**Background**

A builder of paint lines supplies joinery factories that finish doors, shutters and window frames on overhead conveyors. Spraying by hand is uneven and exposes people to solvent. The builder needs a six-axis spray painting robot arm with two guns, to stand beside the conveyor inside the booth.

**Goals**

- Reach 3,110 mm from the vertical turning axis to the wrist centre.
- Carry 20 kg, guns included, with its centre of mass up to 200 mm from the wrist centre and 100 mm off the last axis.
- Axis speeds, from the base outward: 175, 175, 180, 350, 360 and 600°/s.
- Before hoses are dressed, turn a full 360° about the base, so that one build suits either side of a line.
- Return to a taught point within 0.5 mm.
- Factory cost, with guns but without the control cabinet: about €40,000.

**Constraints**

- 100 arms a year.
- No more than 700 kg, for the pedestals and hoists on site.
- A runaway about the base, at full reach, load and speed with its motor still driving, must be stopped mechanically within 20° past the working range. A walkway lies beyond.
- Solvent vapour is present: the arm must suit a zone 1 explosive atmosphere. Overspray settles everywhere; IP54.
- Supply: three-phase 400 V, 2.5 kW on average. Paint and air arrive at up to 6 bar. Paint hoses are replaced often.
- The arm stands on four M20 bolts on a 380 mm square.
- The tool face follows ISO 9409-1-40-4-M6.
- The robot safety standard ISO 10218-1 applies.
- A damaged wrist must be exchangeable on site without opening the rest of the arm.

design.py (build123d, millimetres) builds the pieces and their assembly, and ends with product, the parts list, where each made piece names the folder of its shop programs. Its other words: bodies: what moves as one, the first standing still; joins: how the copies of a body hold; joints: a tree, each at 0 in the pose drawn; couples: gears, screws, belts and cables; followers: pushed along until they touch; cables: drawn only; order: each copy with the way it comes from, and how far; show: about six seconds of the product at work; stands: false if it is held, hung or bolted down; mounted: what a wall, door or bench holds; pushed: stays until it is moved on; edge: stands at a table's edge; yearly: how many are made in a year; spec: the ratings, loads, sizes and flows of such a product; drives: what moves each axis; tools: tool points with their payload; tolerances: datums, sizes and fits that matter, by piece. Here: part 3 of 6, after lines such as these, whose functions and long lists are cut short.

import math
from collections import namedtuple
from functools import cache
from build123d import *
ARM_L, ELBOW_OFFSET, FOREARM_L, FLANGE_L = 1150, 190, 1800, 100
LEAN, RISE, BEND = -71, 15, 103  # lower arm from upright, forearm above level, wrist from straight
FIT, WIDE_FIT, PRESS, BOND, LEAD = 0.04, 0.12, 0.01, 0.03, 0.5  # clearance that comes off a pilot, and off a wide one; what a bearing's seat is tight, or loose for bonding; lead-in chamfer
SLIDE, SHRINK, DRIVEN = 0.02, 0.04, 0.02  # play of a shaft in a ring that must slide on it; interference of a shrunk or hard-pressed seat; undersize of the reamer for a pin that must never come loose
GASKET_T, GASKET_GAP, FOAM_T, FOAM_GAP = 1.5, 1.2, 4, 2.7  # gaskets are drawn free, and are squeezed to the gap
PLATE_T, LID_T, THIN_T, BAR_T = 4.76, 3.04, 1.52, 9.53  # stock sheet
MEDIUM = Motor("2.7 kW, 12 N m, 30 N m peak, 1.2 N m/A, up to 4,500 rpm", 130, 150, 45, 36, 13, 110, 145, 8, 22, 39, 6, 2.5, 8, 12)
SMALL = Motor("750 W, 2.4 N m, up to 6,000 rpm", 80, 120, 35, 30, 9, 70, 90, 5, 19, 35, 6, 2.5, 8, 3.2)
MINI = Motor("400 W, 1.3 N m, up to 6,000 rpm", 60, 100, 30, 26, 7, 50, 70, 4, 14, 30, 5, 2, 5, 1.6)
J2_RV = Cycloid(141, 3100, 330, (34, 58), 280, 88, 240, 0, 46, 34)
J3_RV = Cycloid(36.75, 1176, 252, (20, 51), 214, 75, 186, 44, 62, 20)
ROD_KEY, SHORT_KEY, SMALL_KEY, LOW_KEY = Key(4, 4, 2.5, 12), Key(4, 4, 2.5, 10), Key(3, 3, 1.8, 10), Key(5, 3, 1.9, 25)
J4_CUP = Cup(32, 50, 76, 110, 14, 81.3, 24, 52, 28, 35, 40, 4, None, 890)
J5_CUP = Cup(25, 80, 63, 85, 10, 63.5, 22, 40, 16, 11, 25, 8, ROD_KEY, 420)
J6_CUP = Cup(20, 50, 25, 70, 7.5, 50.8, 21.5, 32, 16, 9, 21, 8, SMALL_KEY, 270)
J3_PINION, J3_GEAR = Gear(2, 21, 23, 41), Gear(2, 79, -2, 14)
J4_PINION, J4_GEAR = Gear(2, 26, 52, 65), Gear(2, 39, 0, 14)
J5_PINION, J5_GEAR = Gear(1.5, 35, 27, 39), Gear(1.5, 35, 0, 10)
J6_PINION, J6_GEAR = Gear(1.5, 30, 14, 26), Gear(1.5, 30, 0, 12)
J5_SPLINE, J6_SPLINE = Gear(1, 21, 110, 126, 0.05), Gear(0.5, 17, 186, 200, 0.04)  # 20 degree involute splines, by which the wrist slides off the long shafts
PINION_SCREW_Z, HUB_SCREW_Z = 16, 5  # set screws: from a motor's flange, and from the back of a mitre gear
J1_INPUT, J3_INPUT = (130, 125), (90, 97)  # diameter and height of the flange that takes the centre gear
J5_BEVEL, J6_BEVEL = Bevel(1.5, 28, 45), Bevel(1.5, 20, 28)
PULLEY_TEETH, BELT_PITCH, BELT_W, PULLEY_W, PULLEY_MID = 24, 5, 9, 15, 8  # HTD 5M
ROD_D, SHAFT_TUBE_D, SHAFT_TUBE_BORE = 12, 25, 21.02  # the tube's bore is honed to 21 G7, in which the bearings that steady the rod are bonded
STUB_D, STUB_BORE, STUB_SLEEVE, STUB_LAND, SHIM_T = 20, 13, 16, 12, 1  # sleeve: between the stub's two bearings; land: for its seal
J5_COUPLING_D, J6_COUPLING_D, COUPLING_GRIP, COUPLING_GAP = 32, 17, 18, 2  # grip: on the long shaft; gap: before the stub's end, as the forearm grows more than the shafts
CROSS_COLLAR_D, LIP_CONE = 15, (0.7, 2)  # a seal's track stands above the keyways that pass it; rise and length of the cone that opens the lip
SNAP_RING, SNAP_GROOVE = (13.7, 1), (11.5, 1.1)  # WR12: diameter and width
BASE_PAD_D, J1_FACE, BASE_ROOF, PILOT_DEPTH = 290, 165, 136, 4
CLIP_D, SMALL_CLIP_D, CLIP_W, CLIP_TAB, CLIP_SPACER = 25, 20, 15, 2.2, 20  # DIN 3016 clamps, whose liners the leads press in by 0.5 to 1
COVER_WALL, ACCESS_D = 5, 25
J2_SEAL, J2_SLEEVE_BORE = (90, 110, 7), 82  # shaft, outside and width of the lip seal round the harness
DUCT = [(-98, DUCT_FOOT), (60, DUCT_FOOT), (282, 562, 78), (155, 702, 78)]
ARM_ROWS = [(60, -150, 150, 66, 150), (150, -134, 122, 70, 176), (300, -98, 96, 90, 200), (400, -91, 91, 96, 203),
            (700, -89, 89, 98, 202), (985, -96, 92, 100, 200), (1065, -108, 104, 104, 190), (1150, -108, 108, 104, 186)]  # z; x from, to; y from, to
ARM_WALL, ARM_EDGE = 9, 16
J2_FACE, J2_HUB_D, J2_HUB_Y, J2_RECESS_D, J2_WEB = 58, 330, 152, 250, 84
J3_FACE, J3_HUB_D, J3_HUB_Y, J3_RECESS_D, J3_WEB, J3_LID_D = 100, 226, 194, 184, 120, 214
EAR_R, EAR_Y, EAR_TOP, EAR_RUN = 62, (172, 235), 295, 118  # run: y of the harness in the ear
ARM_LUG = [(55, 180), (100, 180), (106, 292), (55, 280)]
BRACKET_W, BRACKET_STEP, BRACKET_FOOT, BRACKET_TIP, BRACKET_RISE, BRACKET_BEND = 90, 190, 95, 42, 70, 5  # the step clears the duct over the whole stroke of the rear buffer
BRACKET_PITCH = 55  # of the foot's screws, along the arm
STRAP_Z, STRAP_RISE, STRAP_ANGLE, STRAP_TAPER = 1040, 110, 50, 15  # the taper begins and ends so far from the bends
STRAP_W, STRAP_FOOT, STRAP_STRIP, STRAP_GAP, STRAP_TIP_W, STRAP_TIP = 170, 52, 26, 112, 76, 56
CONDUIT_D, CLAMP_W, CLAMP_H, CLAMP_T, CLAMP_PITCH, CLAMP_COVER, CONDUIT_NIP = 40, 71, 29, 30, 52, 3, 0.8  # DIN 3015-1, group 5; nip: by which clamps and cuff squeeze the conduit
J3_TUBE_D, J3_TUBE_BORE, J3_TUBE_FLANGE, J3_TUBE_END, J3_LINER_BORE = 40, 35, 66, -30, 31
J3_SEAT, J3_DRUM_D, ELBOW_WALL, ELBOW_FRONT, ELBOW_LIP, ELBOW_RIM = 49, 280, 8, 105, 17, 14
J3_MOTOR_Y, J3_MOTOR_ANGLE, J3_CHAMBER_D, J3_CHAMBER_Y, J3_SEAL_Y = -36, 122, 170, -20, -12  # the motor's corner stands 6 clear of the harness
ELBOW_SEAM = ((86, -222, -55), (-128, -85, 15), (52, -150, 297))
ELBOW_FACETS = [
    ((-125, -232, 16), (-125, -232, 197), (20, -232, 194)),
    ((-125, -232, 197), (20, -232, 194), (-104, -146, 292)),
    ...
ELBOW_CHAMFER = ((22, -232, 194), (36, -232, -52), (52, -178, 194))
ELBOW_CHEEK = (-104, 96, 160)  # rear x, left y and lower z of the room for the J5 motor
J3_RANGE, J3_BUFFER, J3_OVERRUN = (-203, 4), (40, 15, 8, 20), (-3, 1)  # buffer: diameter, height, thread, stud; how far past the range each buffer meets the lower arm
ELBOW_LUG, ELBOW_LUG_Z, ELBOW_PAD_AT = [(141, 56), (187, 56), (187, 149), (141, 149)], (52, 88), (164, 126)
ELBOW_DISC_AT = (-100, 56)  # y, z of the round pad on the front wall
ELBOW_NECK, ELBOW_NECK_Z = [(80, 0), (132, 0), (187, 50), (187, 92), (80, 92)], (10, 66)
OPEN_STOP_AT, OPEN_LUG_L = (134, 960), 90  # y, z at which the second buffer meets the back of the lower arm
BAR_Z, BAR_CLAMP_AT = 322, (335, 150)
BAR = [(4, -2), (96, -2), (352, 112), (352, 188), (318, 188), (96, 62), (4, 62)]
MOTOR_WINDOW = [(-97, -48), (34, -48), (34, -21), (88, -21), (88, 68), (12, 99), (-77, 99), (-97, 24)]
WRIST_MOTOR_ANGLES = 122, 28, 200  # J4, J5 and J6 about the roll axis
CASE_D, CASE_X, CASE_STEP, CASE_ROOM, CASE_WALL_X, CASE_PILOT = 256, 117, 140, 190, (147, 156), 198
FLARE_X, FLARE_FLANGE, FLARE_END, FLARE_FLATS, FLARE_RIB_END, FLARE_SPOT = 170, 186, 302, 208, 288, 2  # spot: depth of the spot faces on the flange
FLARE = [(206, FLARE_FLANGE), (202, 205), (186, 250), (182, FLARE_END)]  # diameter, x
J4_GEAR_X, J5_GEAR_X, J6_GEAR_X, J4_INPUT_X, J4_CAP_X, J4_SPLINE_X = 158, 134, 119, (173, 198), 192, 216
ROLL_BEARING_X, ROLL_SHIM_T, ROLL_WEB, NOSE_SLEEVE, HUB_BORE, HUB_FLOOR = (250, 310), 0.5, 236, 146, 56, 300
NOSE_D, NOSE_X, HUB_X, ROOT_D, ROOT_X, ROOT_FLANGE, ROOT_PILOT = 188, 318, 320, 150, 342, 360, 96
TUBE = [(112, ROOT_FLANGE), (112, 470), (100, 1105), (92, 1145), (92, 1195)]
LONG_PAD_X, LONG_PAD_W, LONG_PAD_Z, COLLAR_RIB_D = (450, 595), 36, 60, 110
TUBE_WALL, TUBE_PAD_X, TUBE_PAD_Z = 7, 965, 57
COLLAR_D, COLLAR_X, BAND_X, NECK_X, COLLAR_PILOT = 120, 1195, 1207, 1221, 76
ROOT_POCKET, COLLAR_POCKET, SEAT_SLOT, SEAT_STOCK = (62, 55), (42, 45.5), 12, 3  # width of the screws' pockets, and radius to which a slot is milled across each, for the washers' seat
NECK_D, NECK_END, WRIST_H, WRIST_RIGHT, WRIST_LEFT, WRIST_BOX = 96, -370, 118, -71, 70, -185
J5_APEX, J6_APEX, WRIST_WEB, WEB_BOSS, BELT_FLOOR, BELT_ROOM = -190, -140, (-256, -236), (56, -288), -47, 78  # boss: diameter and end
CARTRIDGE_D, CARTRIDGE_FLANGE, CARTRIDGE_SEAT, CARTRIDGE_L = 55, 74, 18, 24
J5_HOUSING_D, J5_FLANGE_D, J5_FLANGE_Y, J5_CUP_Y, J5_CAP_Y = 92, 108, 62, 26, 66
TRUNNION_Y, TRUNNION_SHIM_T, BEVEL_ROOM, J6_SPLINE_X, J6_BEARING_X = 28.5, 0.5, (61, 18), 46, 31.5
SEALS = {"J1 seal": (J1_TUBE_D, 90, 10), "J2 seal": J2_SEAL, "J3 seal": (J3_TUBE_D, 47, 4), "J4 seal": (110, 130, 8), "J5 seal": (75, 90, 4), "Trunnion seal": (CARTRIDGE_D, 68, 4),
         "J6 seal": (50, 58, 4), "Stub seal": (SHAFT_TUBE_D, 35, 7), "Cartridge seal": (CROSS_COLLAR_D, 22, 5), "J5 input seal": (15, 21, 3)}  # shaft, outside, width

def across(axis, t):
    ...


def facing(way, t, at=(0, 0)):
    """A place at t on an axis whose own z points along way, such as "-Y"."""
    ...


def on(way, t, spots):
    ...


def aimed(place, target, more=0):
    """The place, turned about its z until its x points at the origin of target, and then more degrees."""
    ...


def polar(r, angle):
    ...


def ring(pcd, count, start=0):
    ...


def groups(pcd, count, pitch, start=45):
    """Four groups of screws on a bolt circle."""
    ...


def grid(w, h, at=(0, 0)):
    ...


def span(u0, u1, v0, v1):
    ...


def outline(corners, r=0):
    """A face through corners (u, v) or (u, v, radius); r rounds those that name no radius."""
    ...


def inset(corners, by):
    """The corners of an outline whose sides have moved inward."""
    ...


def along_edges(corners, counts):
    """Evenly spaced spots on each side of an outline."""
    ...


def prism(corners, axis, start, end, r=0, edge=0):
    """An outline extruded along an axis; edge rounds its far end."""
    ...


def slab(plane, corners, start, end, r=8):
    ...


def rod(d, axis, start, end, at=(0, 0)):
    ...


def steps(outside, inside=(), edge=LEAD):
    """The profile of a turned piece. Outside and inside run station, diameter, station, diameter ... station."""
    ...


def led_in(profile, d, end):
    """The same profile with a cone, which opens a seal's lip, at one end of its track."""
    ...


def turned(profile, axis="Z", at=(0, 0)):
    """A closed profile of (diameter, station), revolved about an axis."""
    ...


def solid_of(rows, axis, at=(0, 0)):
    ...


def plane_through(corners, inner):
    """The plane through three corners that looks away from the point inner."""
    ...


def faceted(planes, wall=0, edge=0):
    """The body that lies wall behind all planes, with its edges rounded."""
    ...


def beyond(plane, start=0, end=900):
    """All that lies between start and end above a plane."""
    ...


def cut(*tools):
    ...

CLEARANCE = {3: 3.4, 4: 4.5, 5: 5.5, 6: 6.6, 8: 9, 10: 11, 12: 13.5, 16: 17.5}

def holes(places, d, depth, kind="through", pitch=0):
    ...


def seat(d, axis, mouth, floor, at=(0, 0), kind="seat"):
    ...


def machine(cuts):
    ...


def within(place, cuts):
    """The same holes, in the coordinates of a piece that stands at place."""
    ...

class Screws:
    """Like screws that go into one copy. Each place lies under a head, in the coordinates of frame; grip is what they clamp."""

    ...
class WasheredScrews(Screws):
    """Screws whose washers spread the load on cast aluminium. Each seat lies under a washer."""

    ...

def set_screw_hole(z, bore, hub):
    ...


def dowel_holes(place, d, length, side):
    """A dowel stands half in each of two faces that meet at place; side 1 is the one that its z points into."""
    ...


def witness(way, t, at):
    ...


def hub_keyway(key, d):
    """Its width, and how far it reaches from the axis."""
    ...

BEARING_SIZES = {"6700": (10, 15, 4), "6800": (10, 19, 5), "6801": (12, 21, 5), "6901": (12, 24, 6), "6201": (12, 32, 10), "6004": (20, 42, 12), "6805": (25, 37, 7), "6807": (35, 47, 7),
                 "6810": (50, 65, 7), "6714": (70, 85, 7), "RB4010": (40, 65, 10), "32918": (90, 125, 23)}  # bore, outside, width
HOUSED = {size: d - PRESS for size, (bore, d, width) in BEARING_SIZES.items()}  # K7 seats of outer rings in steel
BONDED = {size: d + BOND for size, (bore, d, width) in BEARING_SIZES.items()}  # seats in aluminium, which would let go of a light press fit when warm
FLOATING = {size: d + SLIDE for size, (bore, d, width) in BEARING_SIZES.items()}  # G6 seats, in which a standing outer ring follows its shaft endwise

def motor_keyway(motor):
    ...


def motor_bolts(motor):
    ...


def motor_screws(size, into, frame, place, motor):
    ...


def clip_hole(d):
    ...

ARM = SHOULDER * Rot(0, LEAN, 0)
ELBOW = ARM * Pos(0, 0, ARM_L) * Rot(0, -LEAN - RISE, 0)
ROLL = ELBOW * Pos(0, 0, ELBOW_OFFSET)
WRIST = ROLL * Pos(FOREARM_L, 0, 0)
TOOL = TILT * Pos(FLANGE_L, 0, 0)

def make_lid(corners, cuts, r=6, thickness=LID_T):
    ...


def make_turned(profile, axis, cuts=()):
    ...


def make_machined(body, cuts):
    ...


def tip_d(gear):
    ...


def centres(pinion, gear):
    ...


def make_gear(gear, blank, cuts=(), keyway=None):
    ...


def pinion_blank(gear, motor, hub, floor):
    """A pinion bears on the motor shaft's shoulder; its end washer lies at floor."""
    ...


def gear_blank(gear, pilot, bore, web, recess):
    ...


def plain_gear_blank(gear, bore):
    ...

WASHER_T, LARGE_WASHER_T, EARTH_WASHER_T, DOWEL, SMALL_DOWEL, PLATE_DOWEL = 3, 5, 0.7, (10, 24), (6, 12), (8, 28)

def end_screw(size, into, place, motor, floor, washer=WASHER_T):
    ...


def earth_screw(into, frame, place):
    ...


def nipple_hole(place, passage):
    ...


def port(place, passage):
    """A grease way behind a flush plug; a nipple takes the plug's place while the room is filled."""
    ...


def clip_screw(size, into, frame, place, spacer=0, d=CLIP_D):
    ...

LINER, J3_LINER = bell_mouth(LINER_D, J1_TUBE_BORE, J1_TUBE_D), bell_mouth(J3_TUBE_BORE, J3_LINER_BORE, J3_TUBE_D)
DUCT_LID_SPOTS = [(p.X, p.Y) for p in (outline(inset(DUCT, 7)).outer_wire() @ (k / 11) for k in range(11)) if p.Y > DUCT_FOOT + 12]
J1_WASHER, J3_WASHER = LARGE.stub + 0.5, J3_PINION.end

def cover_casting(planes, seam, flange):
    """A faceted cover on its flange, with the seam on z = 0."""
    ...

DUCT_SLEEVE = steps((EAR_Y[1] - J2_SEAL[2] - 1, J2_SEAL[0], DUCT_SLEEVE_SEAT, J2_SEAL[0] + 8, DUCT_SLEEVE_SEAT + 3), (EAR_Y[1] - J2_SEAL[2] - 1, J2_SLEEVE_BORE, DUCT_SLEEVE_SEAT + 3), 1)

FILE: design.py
def make_duct_sleeve():
    """It carries the harness over the gap at J2, and the lower arm's lip seal runs on it."""
    return make_turned(DUCT_SLEEVE, "Y")


def make_duct_lid():
    return make_lid(DUCT, holes(on("+Z", LID_T, DUCT_LID_SPOTS), CLEARANCE[5], LID_T), r=1)


# ================================================================ lower arm
J3_XZ = (0, ARM_L)
J3_CARRIER_AT, J3_LID_AT = facing("-Y", J3_FACE, J3_XZ), facing("+Y", J3_HUB_Y, J3_XZ)
J2_DOWEL_AT, J3_DOWEL_AT = facing("-Y", J2_FACE, (0, 100)), facing("-Y", J3_FACE, (75, ARM_L))
J3_TUBE_AT, J3_TUBE_SEAT = Pos(0, 0, ARM_L), J3_WEB - 2
J3_LID_PCD = J3_LID_D - 14
ELBOW_PAD_PLACE, ARM_BACK = facing("-Z", ELBOW_LUG_Z[0], ELBOW_PAD_AT), facing("-X", -95.4, OPEN_STOP_AT)
OPEN_STOP, FOLD_STOP = (Pos(0, 0, ARM_L) * Rot(0, end + more - LEAN - RISE, 0) for end, more in zip(J3_RANGE, J3_OVERRUN))  # where the elbow stands when a buffer meets the arm
ARM_CLIP_AT = facing("+Y", J3_WEB + CLIP_SPACER, (0, ARM_L - 52))
ARM_EARTH_PLACE = facing("+Y", J3_WEB, (-50, ARM_L + 34)) * Rot(0, 0, 90)  # on the bare floor under the J3 lid
BRACKET_AT, STRAP_AT = (Plane((0, y, z), (0, 0, 1), (0, 1, 0)).location for y, z in ((EAR_Y[1], BRACKET_STEP), (J3_HUB_Y + LID_T, STRAP_Z)))
BRACKET_MIDDLE = (BRACKET_FOOT / 2 + 5, 0)
STRAP_SLOPE = STRAP_RISE / math.sin(math.radians(STRAP_ANGLE))
STRAP_RUN = polar(STRAP_SLOPE, STRAP_ANGLE)[0]
CLAMPS_AT = [ARM * BRACKET_AT * Pos(-BRACKET_STEP, 0, BRACKET_RISE + PLATE_T + CLAMP_H), ARM * STRAP_AT * Pos(-STRAP_RUN - STRAP_TIP + CLAMP_T - 8, 0, STRAP_RISE + PLATE_T + CLAMP_H) * Rot(0, 0, -90),
             ELBOW * Pos(*BAR_CLAMP_AT, BAR_Z - CLAMP_H) * Rot(180, 0, 90)]

J2_CARRIER_SCREWS = Screws("M16x50", "J2 reducer carrier-1", ARM, on("+Y", J2_WEB, [(x, z) for x, z in ring(200, 14) if z < 50]), J2_WEB - J2_FACE)
J3_CARRIER_SCREWS = Screws("M12x35", "J3 reducer carrier-1", ARM, on("+Y", J3_WEB, [(x, ARM_L + z) for x, z in ring(150, 12, 15)]), J3_WEB - J3_FACE)
J3_TUBE_SCREWS = Screws("M4x14", "Lower arm-1", ARM * J3_TUBE_AT, on("+Y", J3_TUBE_SEAT + 6, ring(54, 4, 45)), 6)
J3_LID_SCREWS = Screws("M5x12", "Lower arm-1", ARM, on("+Y", J3_HUB_Y + LID_T, [(x, ARM_L + z) for x, z in ring(J3_LID_PCD, 6)[:4]]), LID_T, "ISO7380")
STRAP_SCREWS = Screws("M6x16", "Lower arm-1", ARM, on("+Y", J3_HUB_Y + LID_T + PLATE_T, [(x, ARM_L + z) for x, z in ring(J3_LID_PCD, 4, 45)[2:]]), LID_T + PLATE_T)
BRACKET_SCREWS = Screws("M6x14", "Lower arm-1", ARM, [BRACKET_AT * p for p in on("+Z", PLATE_T, grid(BRACKET_PITCH, BRACKET_W - 20, BRACKET_MIDDLE))], PLATE_T)
CLAMP_SCREWS = [Screws("M6x70", into, at, on("+Z", CLAMP_H + CLAMP_COVER, ring(CLAMP_PITCH, 2)), 2 * CLAMP_H + CLAMP_COVER) for at, into in zip(CLAMPS_AT, ("Conduit bracket-1", "Conduit strap-1", "Conduit bar-1"))]
LOCK_NUTS_AT = [at * p for at in CLAMPS_AT[:2] for p in on("-Z", -CLAMP_H - PLATE_T, ring(CLAMP_PITCH, 2))]  # where the plate alone holds less than a diameter of thread
ARM_CLIP_SCREW = clip_screw("M6x30", "Lower arm-1", ARM, ARM_CLIP_AT, CLIP_SPACER)
ARM_EARTH_SCREW = earth_screw("Lower arm-1", ARM, ARM_EARTH_PLACE)

ARM_HOLES = [*seat(J2_RV.carrier_d, "Y", J2_FACE - PILOT_DEPTH, J2_FACE), *seat(J3_RV.carrier_d, "Y", J3_FACE - PILOT_DEPTH, J3_FACE, J3_XZ),
             *seat(J3_RECESS_D, "Y", J3_HUB_Y, J3_WEB, J3_XZ), *seat(J3_TUBE_FLANGE, "Y", J3_WEB, J3_TUBE_SEAT, J3_XZ), *seat(J3_TUBE_D + 1, "Y", J3_TUBE_SEAT, J3_FACE, J3_XZ),
             *J2_CARRIER_SCREWS.clear(1), *J3_CARRIER_SCREWS.clear(), *dowel_holes(J2_DOWEL_AT, *DOWEL, -1), *dowel_holes(J3_DOWEL_AT, *DOWEL, -1),
             *within(J3_TUBE_AT.inverse(), J3_TUBE_SCREWS.tapped()), *J3_LID_SCREWS.tapped(), *STRAP_SCREWS.tapped(), *BRACKET_SCREWS.tapped(2 * ARM_WALL), *ARM_CLIP_SCREW.tapped(), *ARM_EARTH_SCREW.tapped(),
             *seat(J2_SEAL[1], "Y", EAR_Y[1], EAR_Y[1] - J2_SEAL[2]), *witness("+X", J2_HUB_D / 2, (J2_FACE + 6, 0)), *witness("-X", -J3_HUB_D / 2, (J3_FACE + 6, ARM_L))]


def arm_loft(rows, wall=0):
    with BuildPart() as feature:
        for z, x0, x1, y0, y1 in rows:
            with BuildSketch(Plane.XY.offset(z)):
                add(outline(inset(span(x0, x1, y0, y1), wall), ARM_EDGE - wall))
        loft(ruled=True)
    return feature.part


def ear(wall=0):
    """The hollow ear that takes the harness from the duct, on the J2 axis; its foot reaches down into the hub, to give the harness a wide bend."""
    r = EAR_R - wall
    side = lambda top: [(-r, -r, r - 0.5), (r, -r, r - 0.5), (r, top, 10), (-r, top, 10)]
    return prism(side(EAR_TOP - wall), "Y", EAR_Y[0] + wall, EAR_Y[1] - wall) + prism(side(J2_HUB_D / 2 + 20 - wall), "Y", J2_WEB + 1 + wall, EAR_Y[0] + 2 * ARM_WALL)


@cache
def arm_casting():
    j2, j3, floor = J2_FACE - PILOT_DEPTH, J3_FACE - PILOT_DEPTH, J2_WEB + 1
    with BuildPart() as arm:
        add(arm_loft(ARM_ROWS))
        add(solid_of([(J2_HUB_D - 10, j2), (J2_HUB_D, j2 + 5), (J2_HUB_D - 4, J2_HUB_Y - 8), (J2_HUB_D - 20, J2_HUB_Y)], "Y"))
        add(solid_of([(J3_HUB_D - 8, j3), (J3_HUB_D, j3 + 5), (J3_HUB_D - 2, J3_HUB_Y - 5), (J3_HUB_D - 10, J3_HUB_Y)], "Y", J3_XZ))
        cut(solid_of([(J2_RECESS_D - 12, floor), (J2_RECESS_D, floor + 6), (J2_RECESS_D + 8, EAR_Y[1])], "Y"))
        add([ear(), prism(ARM_LUG, "Y", 100, 14, r=6, edge=4)])
        add(FOLD_STOP * ELBOW_PAD_PLACE * prism(grid(J3_BUFFER[0] + 4, J3_BUFFER[0] + 2), "Z", J3_BUFFER[1], J3_BUFFER[1] + 45, r=6))  # the flat that the folding buffer meets
        cut(arm_loft(ARM_ROWS[1:-1], ARM_WALL) - rod(J3_HUB_D, "Y", j3, J3_WEB + 2, J3_XZ), ear(ARM_WALL))  # rooms for the harness
        cut(prism(span(-EAR_R + ARM_WALL, EAR_R - ARM_WALL, 160, EAR_TOP - ARM_WALL - 2), "Y", 140, 200, r=10), prism(span(-56, 56, ARM_L - 110, ARM_L - 50), "Y", J3_WEB + 4, 178, r=10),
            rod(J2_SEAL[0] + 6, "Y", EAR_Y[1] - ARM_WALL - 1, EAR_Y[1]))
        cut(BRACKET_AT * prism(grid(58, 48, BRACKET_MIDDLE), "Z", -20, 0, r=12))
    return arm.part


def make_lower_arm():
    return make_machined(arm_casting(), ARM_HOLES)


J3_TUBE = steps((J3_TUBE_END, J3_TUBE_D, J3_TUBE_SEAT, J3_TUBE_FLANGE - WIDE_FIT, J3_TUBE_SEAT + 6), (J3_TUBE_END, J3_TUBE_BORE, J3_TUBE_SEAT + 6))
J3_LINERS_AT = [facing("-Y", J3_TUBE_END), facing("+Y", J3_TUBE_SEAT + 6)]


def make_j3_tube_liner():
    return make_turned(J3_LINER, "Z")


def make_j3_cable_tube():
    return make_turned(J3_TUBE, "Y", J3_TUBE_SCREWS.clear())


def make_j3_lid():
    with BuildPart() as lid:
        with BuildSketch():
            Circle(J3_LID_D / 2)
        extrude(amount=LID_T)
        machine(within(J3_LID_AT, J3_LID_SCREWS.clear() + STRAP_SCREWS.clear()))
    return lid.part


BRACKET_CUTS, STRAP_CUTS = (within(at, foot.clear()) + within(clamp.frame.inverse() * ARM * at, clamp.tapped(PLATE_T))
                            for at, foot, clamp in zip((BRACKET_AT, STRAP_AT), (BRACKET_SCREWS, STRAP_SCREWS), CLAMP_SCREWS))


def make_conduit_bracket():
    t, r, tip = PLATE_T, BRACKET_BEND, -BRACKET_STEP - BRACKET_TIP
    with BuildPart() as bracket:
        with BuildSketch(across("Y", 0)):
            add(outline([(BRACKET_FOOT, 0), (BRACKET_FOOT, t), (0, t, r), (0, BRACKET_RISE + t, r + t), (tip, BRACKET_RISE + t), (tip, BRACKET_RISE), (-t, BRACKET_RISE, r), (-t, 0, r + t)]))
        extrude(amount=BRACKET_W / 2, both=True)
        machine(BRACKET_CUTS)
    return bracket.part

def make_conduit_strap():
    t, r, tip = PLATE_T, BRACKET_BEND, -STRAP_RUN - STRAP_TIP
    shift = t * math.tan(math.radians(STRAP_ANGLE / 2))
    with BuildPart() as strap:
        with BuildSketch(across("Y", 0)):
            add(outline([(STRAP_FOOT, 0), (STRAP_FOOT, t), (shift, t, r), (shift - STRAP_RUN, STRAP_RISE + t, r + t), (tip, STRAP_RISE + t), (tip, STRAP_RISE), (-STRAP_RUN, STRAP_RISE, r), (0, 0, r + t)]))
        extrude(amount=STRAP_W / 2, both=True)
        with BuildSketch(Plane.XY.rotated((0, STRAP_ANGLE, 0))):
            add(outline([(-STRAP_TAPER, STRAP_W / 2), (-2 * STRAP_SLOPE, STRAP_W / 2), (-2 * STRAP_SLOPE, STRAP_TIP_W / 2), (STRAP_TAPER - STRAP_SLOPE, STRAP_TIP_W / 2)]))
            mirror(about=Plane.XZ)
        extrude(amount=STRAP_TIP, both=True, mode=Mode.SUBTRACT)
        cut(prism(span(STRAP_STRIP, 2 * STRAP_FOOT, -STRAP_GAP / 2, STRAP_GAP / 2), "Z", 0, t, r=8))
        machine(STRAP_CUTS)
    return strap.part


# ================================================================ elbow
ELBOW_INNER, J4_YZ, TO_ROLL = (0, 0, 120), (0, ELBOW_OFFSET), Pos(0, 0, -ELBOW_OFFSET)
ELBOW_SEAM_PLANE = plane_through(ELBOW_SEAM, ELBOW_INNER)
ELBOW_COVER_AT = ELBOW_SEAM_PLANE.offset(GASKET_GAP).location
ELBOW_PLANES = [plane_through(corners, ELBOW_INNER) for corners in ELBOW_FACETS] + [Plane(origin=(0, J3_SEAT - 6, 0), z_dir=(0, 1, 0))]
ELBOW_BOX_PLANES, ELBOW_COVER_PLANES = [*ELBOW_PLANES, Plane.YZ.offset(ELBOW_FRONT - 5)], [*ELBOW_PLANES, plane_through(ELBOW_CHAMFER, ELBOW_INNER)]


def elbow_seam():
    """The corners at which the elbow cover's walls meet its seam, in the seam's plane."""
    body = faceted([*ELBOW_COVER_PLANES, ELBOW_SEAM_PLANE])
    corners = [p for p in (ELBOW_SEAM_PLANE.to_local_coords(Vector(v)) for v in body.vertices()) if abs(p.Z) < 0.01]
    middle = sum(corners, Vector()) / len(corners)
    return [(p.X, p.Y) for p in sorted(corners, key=lambda p: math.atan2(p.Y - middle.Y, p.X - middle.X))]


ELBOW_FOOTPRINT = elbow_seam()
ELBOW_FLANGE, ELBOW_BOLT_LINE = inset(ELBOW_FOOTPRINT, -ELBOW_LIP), inset(ELBOW_FOOTPRINT, -10)
ELBOW_BOLTS = along_edges(ELBOW_BOLT_LINE, [round(math.dist(a, b) / 95) for a, b in zip(ELBOW_BOLT_LINE, ELBOW_BOLT_LINE[1:] + ELBOW_BOLT_LINE[:1])])
J3_CASE_AT, J3_MOTOR_XZ = facing("-Y", J3_FACE), polar(centres(J3_PINION, J3_GEAR), J3_MOTOR_ANGLE)
J3_MOTOR_AT = facing("+Y", J3_MOTOR_Y, J3_MOTOR_XZ)
J3_ROTOR_AT, J3_INPUT_AT = aimed(J3_MOTOR_AT, J3_CASE_AT), aimed(J3_CASE_AT, J3_MOTOR_AT, 180 / J3_GEAR.teeth)
J3_GEAR_AT = J3_INPUT_AT * Pos(0, 0, J3_INPUT[1])
J3_NIPPLE_AT, ELBOW_PLUG_AT = facing("+X", 136, (0, -14)), facing("+X", ELBOW_FRONT - 1, (-95, 12))
J3_BUFFERS_AT = [ELBOW_PAD_PLACE, OPEN_STOP.inverse() * ARM_BACK * Pos(0, 0, J3_BUFFER[1]) * Rot(0, 180, 0)]
BAR_AT, J3_PORT_AT = Pos(0, 0, BAR_Z), facing("-Z", -132.5, (0, 10))
ELBOW_CLIP_AT = facing("-X", ELBOW_FRONT - 5 - ELBOW_WALL - CLIP_SPACER, (-105 - clip_hole(SMALL_CLIP_D), 132))
J4_MOTOR_YZ, J5_MOTOR_YZ, J6_MOTOR_YZ = (polar(r, angle) for r, angle in zip((centres(J4_PINION, J4_GEAR), centres(J5_PINION, J5_GEAR), centres(J6_PINION, J6_GEAR)), WRIST_MOTOR_ANGLES))
J4_MOTOR_AT, J5_MOTOR_AT, J6_MOTOR_AT = on("+X", ELBOW_FRONT, (J4_MOTOR_YZ, J5_MOTOR_YZ, J6_MOTOR_YZ))
J4_CUP_AT, J4_CUP_X = facing("-X", J4_SPLINE_X), J4_SPLINE_X + J4_CUP.depth
J4_ROTOR_AT, J4_GEAR_AT = aimed(J4_MOTOR_AT, J4_CUP_AT), aimed(facing("+X", J4_GEAR_X), J4_MOTOR_AT, 180 / J4_GEAR.teeth)
J5_ROTOR_AT, J6_ROTOR_AT = (aimed(at, J4_CUP_AT, 180 / pinion.teeth + angle) for at, pinion, angle in zip((J5_MOTOR_AT, J6_MOTOR_AT), (J5_PINION, J6_PINION), WRIST_MOTOR_ANGLES[1:]))
CASE_PORT_AT = Rot(WRIST_MOTOR_ANGLES[0], 0, 0) * facing("+Y", CASE_D / 2, ((CASE_X + CASE_STEP) / 2, 0))
KEY_PORTS_AT = on("-X", ELBOW_CHEEK[0], [(J5_MOTOR_YZ[0] + y, J5_MOTOR_YZ[1] + z + ELBOW_OFFSET) for y, z in motor_bolts(SMALL) if y > 0])  # for a key on the J5 motor's outer screws
OPEN_LUG_FOOT = OPEN_STOP_AT[0] - ELBOW_CHEEK[1]  # the lug of the second buffer flares out to the cheek's wall
OPEN_LUG = [(u, s * v) for s in (-1, 1) for u, v in [(OPEN_LUG_FOOT + ELBOW_WALL - 1, 36), (OPEN_LUG_FOOT - 8, 36), (12, 22), (-J3_BUFFER[0] / 2 - 2, 22)][::-s]]
CASE_BOLTS, PLATE_DOWELS = groups(232, 2, 30, 0), ring(232, 4, 45)[2:]

J3_CASE_SCREWS = Screws("M10x50", "Elbow housing-1", ELBOW, [J3_CASE_AT * p for p in on("-Z", J3_RV.flange[0], ring(233, 12))], J3_RV.flange[1] - J3_RV.flange[0])
J3_GEAR_SCREWS = Screws("M6x16", "J3 reducer input-1", ELBOW * J3_GEAR_AT, on("+Z", 7, ring(74, 6)), 7)
J3_END_SCREW = end_screw("M8x20", "Medium motor rotor-1", ELBOW * J3_ROTOR_AT, MEDIUM, J3_WASHER)
J3_MOTOR_SCREWS = motor_screws("M8x25", "Elbow housing-1", ELBOW, J3_MOTOR_AT, MEDIUM)
ELBOW_COVER_SCREWS = Screws("M5x14", "Elbow housing-1", ELBOW * ELBOW_COVER_AT, on("+Z", COVER_WALL, ELBOW_BOLTS), COVER_WALL + GASKET_GAP, "ISO7380")
ELBOW_CLIP_SCREW = clip_screw("M6x30", "Elbow housing-1", ELBOW, ELBOW_CLIP_AT, CLIP_SPACER, SMALL_CLIP_D)
BAR_SCREWS = Screws("M8x25", "Elbow housing-1", ELBOW, on("+Z", BAR_Z + BAR_T, grid(56, 32, (50, 30))), BAR_T)
CASE_SCREWS = Screws("M8x50", "Elbow housing-1", ROLL, on("+X", CASE_STEP, CASE_BOLTS), CASE_STEP - ELBOW_FRONT)
WRIST_MOTOR_SCREWS = [motor_screws(size, "Motor plate-1", ROLL, at, motor) for size, at, motor in (("M5x20", J4_MOTOR_AT, SMALL), ("M5x20", J5_MOTOR_AT, SMALL), ("M4x16", J6_MOTOR_AT, MINI))]
FLARE_SCREWS = WasheredScrews("M8x35", "Gear case-1", ROLL, on("+X", FLARE_FLANGE, groups(228, 3, 12)), FLARE_FLANGE - FLARE_X)
J4_SPLINE_BOLTS = ring(100, 12)
J4_SPLINE_SCREWS = Screws("M5x35", "Roll housing-1", ROLL, on("-X", J4_CAP_X, J4_SPLINE_BOLTS), J4_SPLINE_X - J4_CAP_X)
NOSE_SCREWS = Screws("M6x20", "Roll housing-1", ROLL, on("+X", NOSE_X - 6.5, ring(168, 12, 15)), NOSE_X - 6.5 - FLARE_END)

ELBOW_HOLES = [*seat(J3_RV.flange_d, "Y", J3_SEAT + 3, J3_SEAT), *seat(J3_RV.body_d, "Y", J3_SEAT, J3_FACE - J3_RV.length - 1), *J3_CASE_SCREWS.tapped(),
               *seat(SEALS["J3 seal"][1], "Y", J3_SEAL_Y, J3_SEAL_Y - 4), *seat(J3_TUBE_D + 2, "Y", J3_SEAL_Y - 4, J3_MOTOR_Y), *seat(MEDIUM.pilot, "Y", J3_MOTOR_Y, J3_CHAMBER_Y, J3_MOTOR_XZ), *J3_MOTOR_SCREWS.tapped(),
               *within(TO_ROLL, CASE_SCREWS.tapped() + holes(on("+X", ELBOW_FRONT, PLATE_DOWELS), PLATE_DOWEL[0], 8, "ream")), *BAR_SCREWS.tapped(),
               *nipple_hole(J3_NIPPLE_AT, 57), *holes([ELBOW_PLUG_AT], 16, 12, "tap through", 1.5), *holes(J3_BUFFERS_AT, J3_BUFFER[2], J3_BUFFER[3] + 2, "tap"),
               *within(ELBOW_COVER_AT.inverse(), ELBOW_COVER_SCREWS.tapped()), *port(J3_PORT_AT, 53), *ELBOW_CLIP_SCREW.tapped(ELBOW_WALL + 5),
               *holes(KEY_PORTS_AT, 8, ELBOW_WALL, "tap through", 1), *witness("-X", -J3_DRUM_D / 2, (J3_SEAT - 8, 0))]


def elbow_cheek(wall=0):
    x, y, z = ELBOW_CHEEK
    return prism([(x + wall, z + wall), (ELBOW_FRONT - 6 - wall, z + wall), (ELBOW_FRONT - 6 - wall, 313 - wall), (x + wall, 294 - wall)], "Y", 0, y - wall, r=14 - wall, edge=12 - wall)


@cache
def elbow_casting():
    drum = solid_of([(196, -48), (250, -14), (262, 6), (264, 16), (J3_DRUM_D, 22), (J3_DRUM_D, J3_SEAT + 3)], "Y")
    gear_block = (drum & rod(J3_DRUM_D + 2, "Y", J3_MOTOR_Y, J3_FACE)) + J3_MOTOR_AT * prism(grid(MEDIUM.side - 1, MEDIUM.side - 8), "Z", 0, 76, r=18)
    with BuildPart() as elbow:
        add(faceted(ELBOW_BOX_PLANES, edge=8) - beyond(ELBOW_SEAM_PLANE))
        add(slab(ELBOW_SEAM_PLANE, ELBOW_FLANGE, -ELBOW_RIM, 0))
        add([elbow_cheek(), drum])
        add(solid_of([(CASE_D - 30, ELBOW_FRONT - 36), (CASE_D, ELBOW_FRONT - 24), (CASE_D, ELBOW_FRONT)], "X", J4_YZ))
        add([prism(ELBOW_LUG, "Z", *ELBOW_LUG_Z, r=8, edge=4), prism(ELBOW_NECK, "Z", *ELBOW_NECK_Z[::-1], r=8, edge=4)])
        add(J3_BUFFERS_AT[1] * prism(OPEN_LUG, "Z", 0, -OPEN_LUG_L, r=6, edge=4))
        add([J3_NIPPLE_AT * rod(24, "Z", -30, 0), ELBOW_PLUG_AT * rod(30, "Z", -8, 0), solid_of([(36, ELBOW_FRONT - 8), (34, ELBOW_FRONT - 2)], "X", ELBOW_DISC_AT)])
        cut(faceted(ELBOW_BOX_PLANES, ELBOW_WALL, 4) - beyond(ELBOW_SEAM_PLANE, -ELBOW_RIM) - gear_block, elbow_cheek(ELBOW_WALL))  # motor room
        cut(faceted(ELBOW_COVER_PLANES, ELBOW_WALL - 2) & beyond(ELBOW_SEAM_PLANE, -ELBOW_RIM - 1, 1))
        add(prism(span(6, 94, 0, 60), "Z", 296, BAR_Z, r=8))  # pad of the conduit bar
        add([rod(20, "X", ELBOW_FRONT - 27, ELBOW_FRONT - 8, (y, z + ELBOW_OFFSET)) for y, z in CASE_BOLTS + PLATE_DOWELS if y < 60])
        cut(prism([(y, z + ELBOW_OFFSET) for y, z in MOTOR_WINDOW], "X", ELBOW_FRONT - 45, ELBOW_FRONT, r=8), rod(CASE_D + 2, "X", ELBOW_FRONT, FLARE_END, J4_YZ), rod(J3_RV.flange_d + 4, "Y", J3_SEAT + 3, 140))
        cut(rod(J3_CHAMBER_D, "Y", J3_CHAMBER_Y, J3_SEAT + 3) - rod(82, "Y", J3_CHAMBER_Y, J3_SEAL_Y), rod(tip_d(J3_PINION) + 8, "Y", J3_CHAMBER_Y, J3_MOTOR_Y + J3_WASHER + 13, J3_MOTOR_XZ))  # gear chamber
    return elbow.part


def make_elbow_housing():
    return make_machined(elbow_casting(), ELBOW_HOLES)


def elbow_cover_casting():
    return cover_casting(ELBOW_COVER_PLANES, ELBOW_SEAM_PLANE, ELBOW_FLANGE)


def make_elbow_cover():
    return make_machined(elbow_cover_casting(), ELBOW_COVER_SCREWS.clear())


J3_PINION_BLANK, J3_GEAR_BLANK = pinion_blank(J3_PINION, MEDIUM, 33, J3_WASHER), gear_blank(J3_GEAR, J3_INPUT[0], J3_RV.bore, 7, 120)
J4_JOURNAL = J4_INPUT_X[0] - J4_GEAR_X, J4_SPLINE_X - 1 - J4_GEAR_X  # the J4 gear is in one with the hollow shaft of the wave generator
J4_PINION_BLANK, J4_GEAR_BLANK = pinion_blank(J4_PINION, SMALL, 30, J4_PINION.end), steps((0, tip_d(J4_GEAR), J4_GEAR.end, J4_CUP.shaft + 3.6, J4_JOURNAL[0], J4_CUP.shaft, J4_JOURNAL[1]), (0, SHAFT_TUBE_D + 2, J4_JOURNAL[1]))
TUBE_SEAT, ROD_SEAT = SHAFT_TUBE_D - BOND, ROD_D - SLIDE  # both long shafts are ground under size, so that their bearings slide to their places and are bonded there
J5_GEAR_BORE, J6_GEAR_KEYWAY = TUBE_SEAT - SHRINK, hub_keyway(SHORT_KEY, ROD_D)  # shrunk on the tube, the J5 gear holds 40 N m
J5_GEAR_HUB = CASE_WALL_X[1] - BEARING_SIZES["6805"][2] - J5_GEAR_X  # it ends on the inner ring of the bearing that locates both shafts
J5_PINION_BLANK, J5_GEAR_BLANK = pinion_blank(J5_PINION, SMALL, 30, J5_PINION.end), steps((0, tip_d(J5_GEAR), J5_GEAR.end, 28.5, J5_GEAR_HUB), (0, J5_GEAR_BORE, J5_GEAR_HUB))
J6_PINION_BLANK, J6_GEAR_BLANK = pinion_blank(J6_PINION, MINI, 24, J6_PINION.end), plain_gear_blank(J6_GEAR, ROD_D)
SMALL_PINION_HOLE, MINI_PINION_HOLE = set_screw_hole(PINION_SCREW_Z, SMALL.shaft, 30), set_screw_hole(PINION_SCREW_Z / 2, MINI.shaft, 24)


def make_j3_pinion():
    return make_gear(J3_PINION, J3_PINION_BLANK, keyway=motor_keyway(MEDIUM))


def make_j3_centre_gear():
    return make_gear(J3_GEAR, J3_GEAR_BLANK, J3_GEAR_SCREWS.clear())


def make_j4_pinion():
    return make_gear(J4_PINION, J4_PINION_BLANK, SMALL_PINION_HOLE, motor_keyway(SMALL))


def make_j4_gear():
    return make_gear(J4_GEAR, J4_GEAR_BLANK)


def make_j5_pinion():
    return make_gear(J5_PINION, J5_PINION_BLANK, SMALL_PINION_HOLE, motor_keyway(SMALL))


def make_j5_gear():
    return make_gear(J5_GEAR, J5_GEAR_BLANK)


def make_j6_pinion():
    return make_gear(J6_PINION, J6_PINION_BLANK, MINI_PINION_HOLE, motor_keyway(MINI))


def make_j6_gear():
    return make_gear(J6_GEAR, J6_GEAR_BLANK, keyway=J6_GEAR_KEYWAY)


BAR_CUTS = within(BAR_AT, BAR_SCREWS.clear()) + within((ELBOW * BAR_AT), within(CLAMPS_AT[2].inverse(), CLAMP_SCREWS[2].tapped(BAR_T)))


def make_conduit_bar():
    return make_lid(BAR, BAR_CUTS, 10, BAR_T)


MOTOR_PLATE = steps((ELBOW_FRONT, CASE_D, CASE_X), (ELBOW_FRONT, 0, CASE_X - 8, 18, CASE_X - 6, FLOATING["6801"], CASE_X))
MOTOR_PLATE_HOLES = [*seat(SMALL.pilot, "X", ELBOW_FRONT, CASE_X, J4_MOTOR_YZ), *seat(SMALL.pilot, "X", ELBOW_FRONT, CASE_X, J5_MOTOR_YZ), *seat(MINI.pilot, "X", ELBOW_FRONT, CASE_X, J6_MOTOR_YZ),
                     *[hole for bolts in WRIST_MOTOR_SCREWS for hole in bolts.tapped(CASE_X - ELBOW_FRONT)], *holes(on("-X", ELBOW_FRONT, CASE_BOLTS), CLEARANCE[8], CASE_X - ELBOW_FRONT),
                     *holes(on("-X", ELBOW_FRONT, PLATE_DOWELS), PLATE_DOWEL[0], CASE_X - ELBOW_FRONT, "ream")]


def make_motor_plate():
    return make_turned(MOTOR_PLATE, "X", MOTOR_PLATE_HOLES)


CASE_END = FLARE_X + 3
GEAR_CASE = steps((CASE_X, CASE_D, FLARE_X, CASE_PILOT - WIDE_FIT, CASE_END), (CASE_X, CASE_ROOM, CASE_WALL_X[0], 33, CASE_WALL_X[1] - 7, BONDED["6805"], CASE_WALL_X[1], CASE_ROOM, CASE_END))
GEAR_CASE_HOLES = [*seat(tip_d(J4_PINION) + 2, "X", *CASE_WALL_X[::-1], J4_MOTOR_YZ, "counterbore"), *FLARE_SCREWS.tapped(),
                   *holes(CASE_SCREWS.places, CLEARANCE[8], CASE_STEP - CASE_X), *holes(on("-X", CASE_X, PLATE_DOWELS), PLATE_DOWEL[0], 9, "ream"), *port(CASE_PORT_AT, (CASE_D - CASE_ROOM) / 2 + 1)]


def make_gear_case():
    with BuildPart() as case:
        add(turned(GEAR_CASE, "X"))
        with BuildSketch(across("X", CASE_STEP)):  # four flats, on which the screws bear
            Circle(CASE_D)
            Rectangle(FLARE_FLATS, FLARE_FLATS, mode=Mode.SUBTRACT)
        extrude(amount=CASE_END - CASE_STEP, mode=Mode.SUBTRACT)
        machine(GEAR_CASE_HOLES)
    return case.part


J4_NIPPLE_AT, J4_PORT_AT = facing("-Y", -103, (216, 0)), facing("+Y", 95, (243, 0))  # grease goes in behind the strain wave gear, and out before it
J4_SPLINE_SEAT = seat(J4_CUP.d, "X", J4_CAP_X + 2, J4_SPLINE_X)
ROLL_HOUSING_HOLES = [*seat(CASE_PILOT, "X", FLARE_X, CASE_END + 1), *J4_SPLINE_SEAT, *seat(86, "X", J4_SPLINE_X, ROLL_WEB), *seat(NOSE_SLEEVE, "X", FLARE_END, ROLL_WEB),
                      *FLARE_SCREWS.clear(FLARE_SPOT), *J4_SPLINE_SCREWS.tapped(), *NOSE_SCREWS.tapped(), *nipple_hole(J4_NIPPLE_AT, 16), *port(J4_PORT_AT, 23)]


def roll_housing_casting():
    with BuildPart() as flare:
        with BuildSketch(across("X", FLARE_X)):
            Circle(CASE_D / 2 - 2)
            Rectangle(FLARE_FLATS, FLARE_FLATS, mode=Mode.INTERSECT)
        extrude(amount=FLARE_FLANGE + FLARE_SPOT - FLARE_X)
        add(solid_of(FLARE, "X"))
        add([solid_of([(22, FLARE_X + 4), (20, 226), (8, 240)], "X", at) for at in groups(192, 2, 48, 0)])  # ribs beside the screws
        add(solid_of([(20, FLARE_X + 4), (20, FLARE_RIB_END - 8), (8, FLARE_RIB_END)], "X", polar(92, 204)))  # one runs on toward the nose
        add(J4_NIPPLE_AT * rod(22, "Z", -12, 0))
        cut(turned([(0, FLARE_X), (CASE_ROOM - 2, FLARE_X), (CASE_ROOM - 4, 196), (176, 223), (J4_CUP.d + 22, 223), (J4_CUP.d + 18, J4_CAP_X + 2), (0, J4_CAP_X + 2)], "X"))
    return flare.part


def make_roll_housing():
    return make_machined(roll_housing_casting(), ROLL_HOUSING_HOLES)


J4_CAP_END = J4_SPLINE_X - J4_CUP.width
J4_CAP = steps((J4_INPUT_X[0], 58, J4_CAP_X, J4_CUP.d + SHRINK, J4_CAP_END), (J4_INPUT_X[0], BONDED["6807"], J4_INPUT_X[0] + 7, 43, J4_INPUT_X[1] - 7, BONDED["6807"], J4_INPUT_X[1], 86, J4_CAP_END))
J4_CAP_HOLES = holes(J4_SPLINE_SCREWS.places, CLEARANCE[5], J4_CAP_END - J4_CAP_X) + holes(on("-X", J4_CAP_X, ring(72, 4, 45)), 8, J4_INPUT_X[1] - J4_CAP_X)  # the larger holes pass the grease


def make_j4_cap():
    return make_turned(J4_CAP, "X", J4_CAP_HOLES)


# The forearm runs in two taper roller bearings alone, back to back and 58 apart in effect: 2,700 N m load each with 47 kN, under a third of its static rating.
CONE_D, CUP_D, TAPER_W = BEARING_SIZES["32918"]
NOSE_RING = steps((ROLL_BEARING_X[0], NOSE_SLEEVE + SHRINK, FLARE_END, NOSE_D, NOSE_X),
                  (ROLL_BEARING_X[0], CUP_D - SHRINK, ROLL_BEARING_X[0] + TAPER_W, CUP_D - 10, ROLL_BEARING_X[1] - TAPER_W, CUP_D - SHRINK, ROLL_BEARING_X[1], SEALS["J4 seal"][1], NOSE_X))
NOSE_HOLES = NOSE_SCREWS.clear(6.5) + witness("+Z", NOSE_D / 2, (NOSE_X - 5, 0))


def make_nose_ring():
    return make_turned(NOSE_RING, "X", NOSE_HOLES)


# ================================================================ forearm
HUB_END = ROLL_BEARING_X[0] - ROLL_SHIM_T  # the shim is chosen so that the spacer preloads the cones by 0.05
ROOT_DOWEL_AT = facing("+X", ROOT_X, (0, 64))
HUB_SCREWS = Screws("M6x16", "Roll hub-1", ROLL, on("-X", HUB_END - 4.5, ring(73, 8)), 4.5)
J4_CUP_SCREWS = Screws("M5x16", "Roll spacer-1", ROLL, on("-X", J4_CUP_X - 5, ring(40, 12, 15)), 5)  # class 12.9
ROOT_SCREWS = WasheredScrews("M8x30", "Roll hub-1", ROLL, on("+X", ROOT_FLANGE, groups(132, 3, 15)), ROOT_FLANGE - ROOT_X)
COLLAR_BOLTS = groups(106, 2, 20)
COLLAR_SCREWS = WasheredScrews("M6x40", "Wrist housing-1", ROLL, on("-X", COLLAR_X, COLLAR_BOLTS), NECK_X - COLLAR_X)

SPACER_FACE, SPACER_END = J4_CUP_X - 1.5, HUB_END + 3
ROLL_SPACER = steps((SPACER_FACE, CONE_D + 18, HUB_END, HUB_BORE - FIT, SPACER_END), (SPACER_FACE, J4_CUP.boss, J4_CUP_X, J4_CUP.bore, SPACER_END))
ROLL_SPACER_HOLES = HUB_SCREWS.clear(HUB_END - HUB_SCREWS.grip - SPACER_FACE) + J4_CUP_SCREWS.tapped(SPACER_END - J4_CUP_X)
CONE_SEAT = CONE_D + 3 * PRESS

ROLL_HUB = steps((HUB_END, CONE_SEAT, ROLL_BEARING_X[1], SEALS["J4 seal"][0], HUB_X, ROOT_D + 2, ROOT_X, ROOT_PILOT - WIDE_FIT, ROOT_X + 4),
                 (HUB_END, HUB_BORE, HUB_FLOOR - 12, FLOATING["6805"], HUB_FLOOR, 66, HUB_X + 2, 86, ROOT_X + 4))
ROLL_HUB_HOLES = [*HUB_SCREWS.tapped(), *ROOT_SCREWS.tapped(), *dowel_holes(ROOT_DOWEL_AT, *SMALL_DOWEL, -1), *witness("+Z", ROOT_D / 2 + 1, (HUB_X + 5, 0))]


def make_roll_spacer():
    return make_turned(ROLL_SPACER, "X", ROLL_SPACER_HOLES)


def make_roll_hub():
    return make_turned(ROLL_HUB, "X", ROLL_HUB_HOLES)


FOREARM_HOLES = [*seat(ROOT_PILOT, "X", ROOT_X, ROOT_X + 5), *seat(COLLAR_PILOT, "X", BAND_X, BAND_X - 4), *ROOT_SCREWS.clear(), *dowel_holes(ROOT_DOWEL_AT, *SMALL_DOWEL, 1),
                 *holes(on("+X", BAND_X, COLLAR_BOLTS), CLEARANCE[6], BAND_X - COLLAR_X), *holes(on("+Z", TUBE_PAD_Z, [(TUBE_PAD_X, y) for y in (-17, 17)]), 5, 6, "tap")]
POCKET_TURNS = [Rot(45 + 90 * k, 0, 0) for k in range(4)]
SEAT_SLOTS = [([(*at, SEAT_SLOT / 2 - 0.5) for at in grid(SEAT_SLOT, width, (x, 0))], floor) for x, (width, floor) in ((ROOT_FLANGE + SEAT_SLOT / 2, ROOT_POCKET), (COLLAR_X - SEAT_SLOT / 2, COLLAR_POCKET))]


def forearm_casting():
    bore = [(86, ROOT_X), (86, ROOT_FLANGE + 8), (TUBE[0][0] - 2 * TUBE_WALL, 400), *[(d - 2 * TUBE_WALL, x) for d, x in TUBE[1:-1]], (68, 1180), (68, BAND_X)]
    with BuildPart() as tube:
        add(solid_of([(ROOT_D, ROOT_X), (ROOT_D, ROOT_FLANGE + 8), (TUBE[1][0] - 2, TUBE[1][1])], "X"))
        add(solid_of([(TUBE[2][0] - 1, TUBE[2][1] - 15), (COLLAR_RIB_D, COLLAR_X), (COLLAR_RIB_D, BAND_X)], "X"))
        pockets = [span(start, end, -width / 2, width / 2) for start, end, width in ((ROOT_FLANGE + SEAT_STOCK, 520, ROOT_POCKET[0]), (TUBE[2][1] - 20, COLLAR_X - SEAT_STOCK, COLLAR_POCKET[0]))]
        cut(*[turn * prism(pocket, "Y", 40, 90, r=3) for turn in POCKET_TURNS for pocket in pockets])
        add(solid_of([*TUBE[:-1], (TUBE[-1][0], COLLAR_X - SEAT_STOCK), (COLLAR_D, COLLAR_X - SEAT_STOCK), (COLLAR_D, BAND_X)], "X"))
        add([prism(span(TUBE_PAD_X - 9, TUBE_PAD_X + 9, -26, 26), "Z", 35, TUBE_PAD_Z, r=8), prism(span(*LONG_PAD_X, -LONG_PAD_W / 2, LONG_PAD_W / 2), "Z", 40, LONG_PAD_Z, r=8, edge=2)])
        cut(solid_of(bore, "X"))
    return tube.part


def make_forearm_tube():
    with BuildPart() as tube:
        add(forearm_casting())
        cut(*[turn * prism(slot, "Y", floor, ROOT_D) for turn in POCKET_TURNS for slot, floor in SEAT_SLOTS])
        machine(FOREARM_HOLES)
    return tube.part


BAND = steps((BAND_X - 3, COLLAR_PILOT - FIT, BAND_X, COLLAR_D, NECK_X, COLLAR_PILOT - FIT, NECK_X + 3), (BAND_X - 3, FLOATING["6805"], NECK_X + 3))
BAND_HOLES = holes(on("+X", NECK_X, COLLAR_BOLTS), CLEARANCE[6], NECK_X - BAND_X)


def make_bearing_band():
    return make_turned(BAND, "X", BAND_HOLES)


# ================================================================ wrist shafts: each lies along its own z, with its keyways toward -x
# The wrist is a unit: its two stub shafts are located at their mitre gears, and their splines slide in a coupling on each long shaft, in assembly paste.
# The long shafts are located by the bearing in the gear case. Every ring that turns is pressed or bonded; the other standing rings float as the forearm warms.
J5_SHAFT_AT, J6_SHAFT_AT = facing("-X", J5_APEX), facing("-X", J6_APEX)
J5_STUB_AT, J6_BEVEL_AT = J5_SHAFT_AT * Rot(0, 0, 90), facing("+X", J6_APEX)
J5_GEAR_Z, J6_GEAR_Z = FOREARM_L + J5_APEX - J5_GEAR_X, FOREARM_L + J6_APEX - J6_GEAR_X
STUB_BEARING_Z, ROD_BEARING_Z = J5_BEVEL.back + SHIM_T, -J6_BEVEL.back - SHIM_T - 5
STUB_SLEEVE_Z, APEX_PITCH = STUB_BEARING_Z + BEARING_SIZES["6004"][2], J6_APEX - J5_APEX
STUB_SHOULDER, PILOT_BEARING_Z = STUB_SLEEVE_Z + STUB_SLEEVE + BEARING_SIZES["6004"][2], J5_SPLINE.end - BEARING_SIZES["6700"][2]  # the pilot bearing carries the J6 stub in the J5 stub's end
J5_SHAFT_SPAN, J6_SHAFT_SPAN = (J5_SPLINE.end + COUPLING_GAP, J5_GEAR_Z), (J6_SPLINE.end + COUPLING_GAP, FOREARM_L + J6_APEX - CASE_X + 5)
J5_GEAR_AT, J6_GEAR_AT = J5_SHAFT_AT * Pos(0, 0, J5_GEAR_Z) * Rot(180, 0, 0), J6_SHAFT_AT * Pos(0, 0, J6_GEAR_Z) * Rot(0, 180, 0)
STEADY_SPAN = J6_SHAFT_SPAN[0] + COUPLING_GRIP + 10, J5_GEAR_Z + APEX_PITCH - J5_GEAR_HUB - 15
STEADIES = [STEADY_SPAN[0] + k * (STEADY_SPAN[1] - STEADY_SPAN[0]) / 4 for k in range(5)]  # five bearings in the tube keep the rod from whirling below 6,300 rpm
SNAP_RINGS = [(ROD_BEARING_Z, -1), *[(z + by, way) for z in STEADIES for by, way in ((0, -1), (5, 1))], (J6_GEAR_Z - J6_GEAR.end, -1), (J6_GEAR_Z, 1)]  # the face that each ring holds, and the way from it
CARTRIDGES_AT = [facing("+Y", J5_BEVEL.back + SHIM_T, (J5_APEX, 0)), facing("-Y", -J6_BEVEL.back - SHIM_T, (J6_APEX, 0)), facing("-Y", -J6_BEVEL.back - SHIM_T)]
CROSS_SHAFTS_AT = [WRIST * aimed(CARTRIDGES_AT[0], Pos(-FOREARM_L, 0, 0), 180 / J5_BEVEL.teeth), WRIST * aimed(CARTRIDGES_AT[1], Pos(-FOREARM_L, 0, 0), 180 / J6_BEVEL.teeth),
                   aimed(WRIST * CARTRIDGES_AT[2], TOOL, 180 / J6_BEVEL.teeth)]
CROSS_BEVELS_AT = [at * Pos(0, 0, -SHIM_T - gear.back) for at, gear in zip(CROSS_SHAFTS_AT, (J5_BEVEL, J6_BEVEL, J6_BEVEL))]
CROSS_PULLEYS_AT = [at * Pos(0, 0, CARTRIDGE_L) for at in CROSS_SHAFTS_AT]
J5_SPLINE_Y, J6_SPLINE_END = J5_CUP_Y + J5_CUP.depth, J6_SPLINE_X + J6_CUP.width
J5_INPUT_AT, J6_INPUT_AT = facing("+Y", 0), facing("+X", 0)
J5_CUP_AT, J6_CUP_AT = facing("+Y", J5_SPLINE_Y), facing("-X", J6_SPLINE_END)
J5_INPUT_PULLEY_AT = J5_INPUT_AT * Pos(0, 0, WRIST_LEFT)

CROSS_COLLAR, J5_TRACK = (BEARING_SIZES["6901"][2], CARTRIDGE_L - BEARING_SIZES["6901"][2]), (J5_SPLINE_Y + J5_CUP.width - 0.5, WRIST_LEFT - 6)  # the seals' tracks are hardened and plunge-ground
CROSS_SHAFT = led_in(steps((-17, ROD_D, CROSS_COLLAR[0], CROSS_COLLAR_D, CROSS_COLLAR[1], ROD_D, CARTRIDGE_L + PULLEY_W), edge=0.3), CROSS_COLLAR_D, CROSS_COLLAR[0])
J5_INPUT_SEATS = [BEARING_SIZES[size][0] - SLIDE for size in ("6800", "6901")]  # no anvil reaches this shaft, so it slides into both bearings, and is bonded
J5_INPUT_SHAFT = led_in(steps((J5_CUP_Y - 5, J5_INPUT_SEATS[0], J5_CUP_Y, J5_CUP.shaft, J5_TRACK[0], SEALS["J5 input seal"][0], J5_TRACK[1], J5_INPUT_SEATS[1], WRIST_LEFT + PULLEY_W), edge=0.3),
                        SEALS["J5 input seal"][0], J5_TRACK[1])
J6_INPUT_JOURNALS = (ROD_D - SLIDE, -J6_BEARING_X - 5, -J6_BEARING_X + 3), (ROD_D, -J6_BEARING_X + 3, J6_BEARING_X + 5)  # diameter, from, to: the rear bearing slides on, and is bonded
J6_INPUT_SHAFT = steps((J6_INPUT_JOURNALS[0][1], *[size for d, start, end in J6_INPUT_JOURNALS for size in (d, end)], 15, J6_SPLINE_X + 0.5, J6_CUP.shaft, J6_SPLINE_END + J6_CUP.hub_l), edge=0.3)
J5_RELIEF, J6_RELIEF = (18, STUB_SHOULDER + STUB_LAND, J5_SPLINE.start), (7, J6_SPLINE.start - 8, J6_SPLINE.start)  # diameter, from, to: the hob runs out in them
J5_STUB = led_in(steps((17, STUB_D - SLIDE / 2, STUB_BEARING_Z, STUB_D + PRESS, STUB_SHOULDER, SHAFT_TUBE_D, J5_RELIEF[1], tip_d(J5_SPLINE), J5_SPLINE.end),
                       (17, STUB_BORE, PILOT_BEARING_Z, HOUSED["6700"], J5_SPLINE.end), 0.4), SHAFT_TUBE_D, J5_RELIEF[1])
STUB_GROOVE, *ROD_GROOVES = [sorted((z, z + way * SNAP_GROOVE[1])) for z, way in SNAP_RINGS]
PILOT_JOURNAL = BEARING_SIZES["6700"][0] - SLIDE, PILOT_BEARING_Z + APEX_PITCH - 2, J6_RELIEF[1]  # diameter, from, to
J6_STUB = steps((ROD_BEARING_Z - 3, ROD_SEAT, STUB_GROOVE[0], SNAP_GROOVE[0], STUB_GROOVE[1], ROD_SEAT, PILOT_JOURNAL[1], PILOT_JOURNAL[0], PILOT_JOURNAL[2], tip_d(J6_SPLINE), J6_SPLINE.end), edge=0.4)
J5_SHAFT = steps((J5_SHAFT_SPAN[0], TUBE_SEAT, J5_SHAFT_SPAN[1]), (J5_SHAFT_SPAN[0], SHAFT_TUBE_BORE, J5_SHAFT_SPAN[1]), 0.4)
J5_SHAFT_HOLES = holes(on("-X", -TUBE_SEAT / 2, [(0, z - APEX_PITCH + 2.5) for z in STEADIES]), 2, 3)  # retaining compound is wicked through them, round each steady
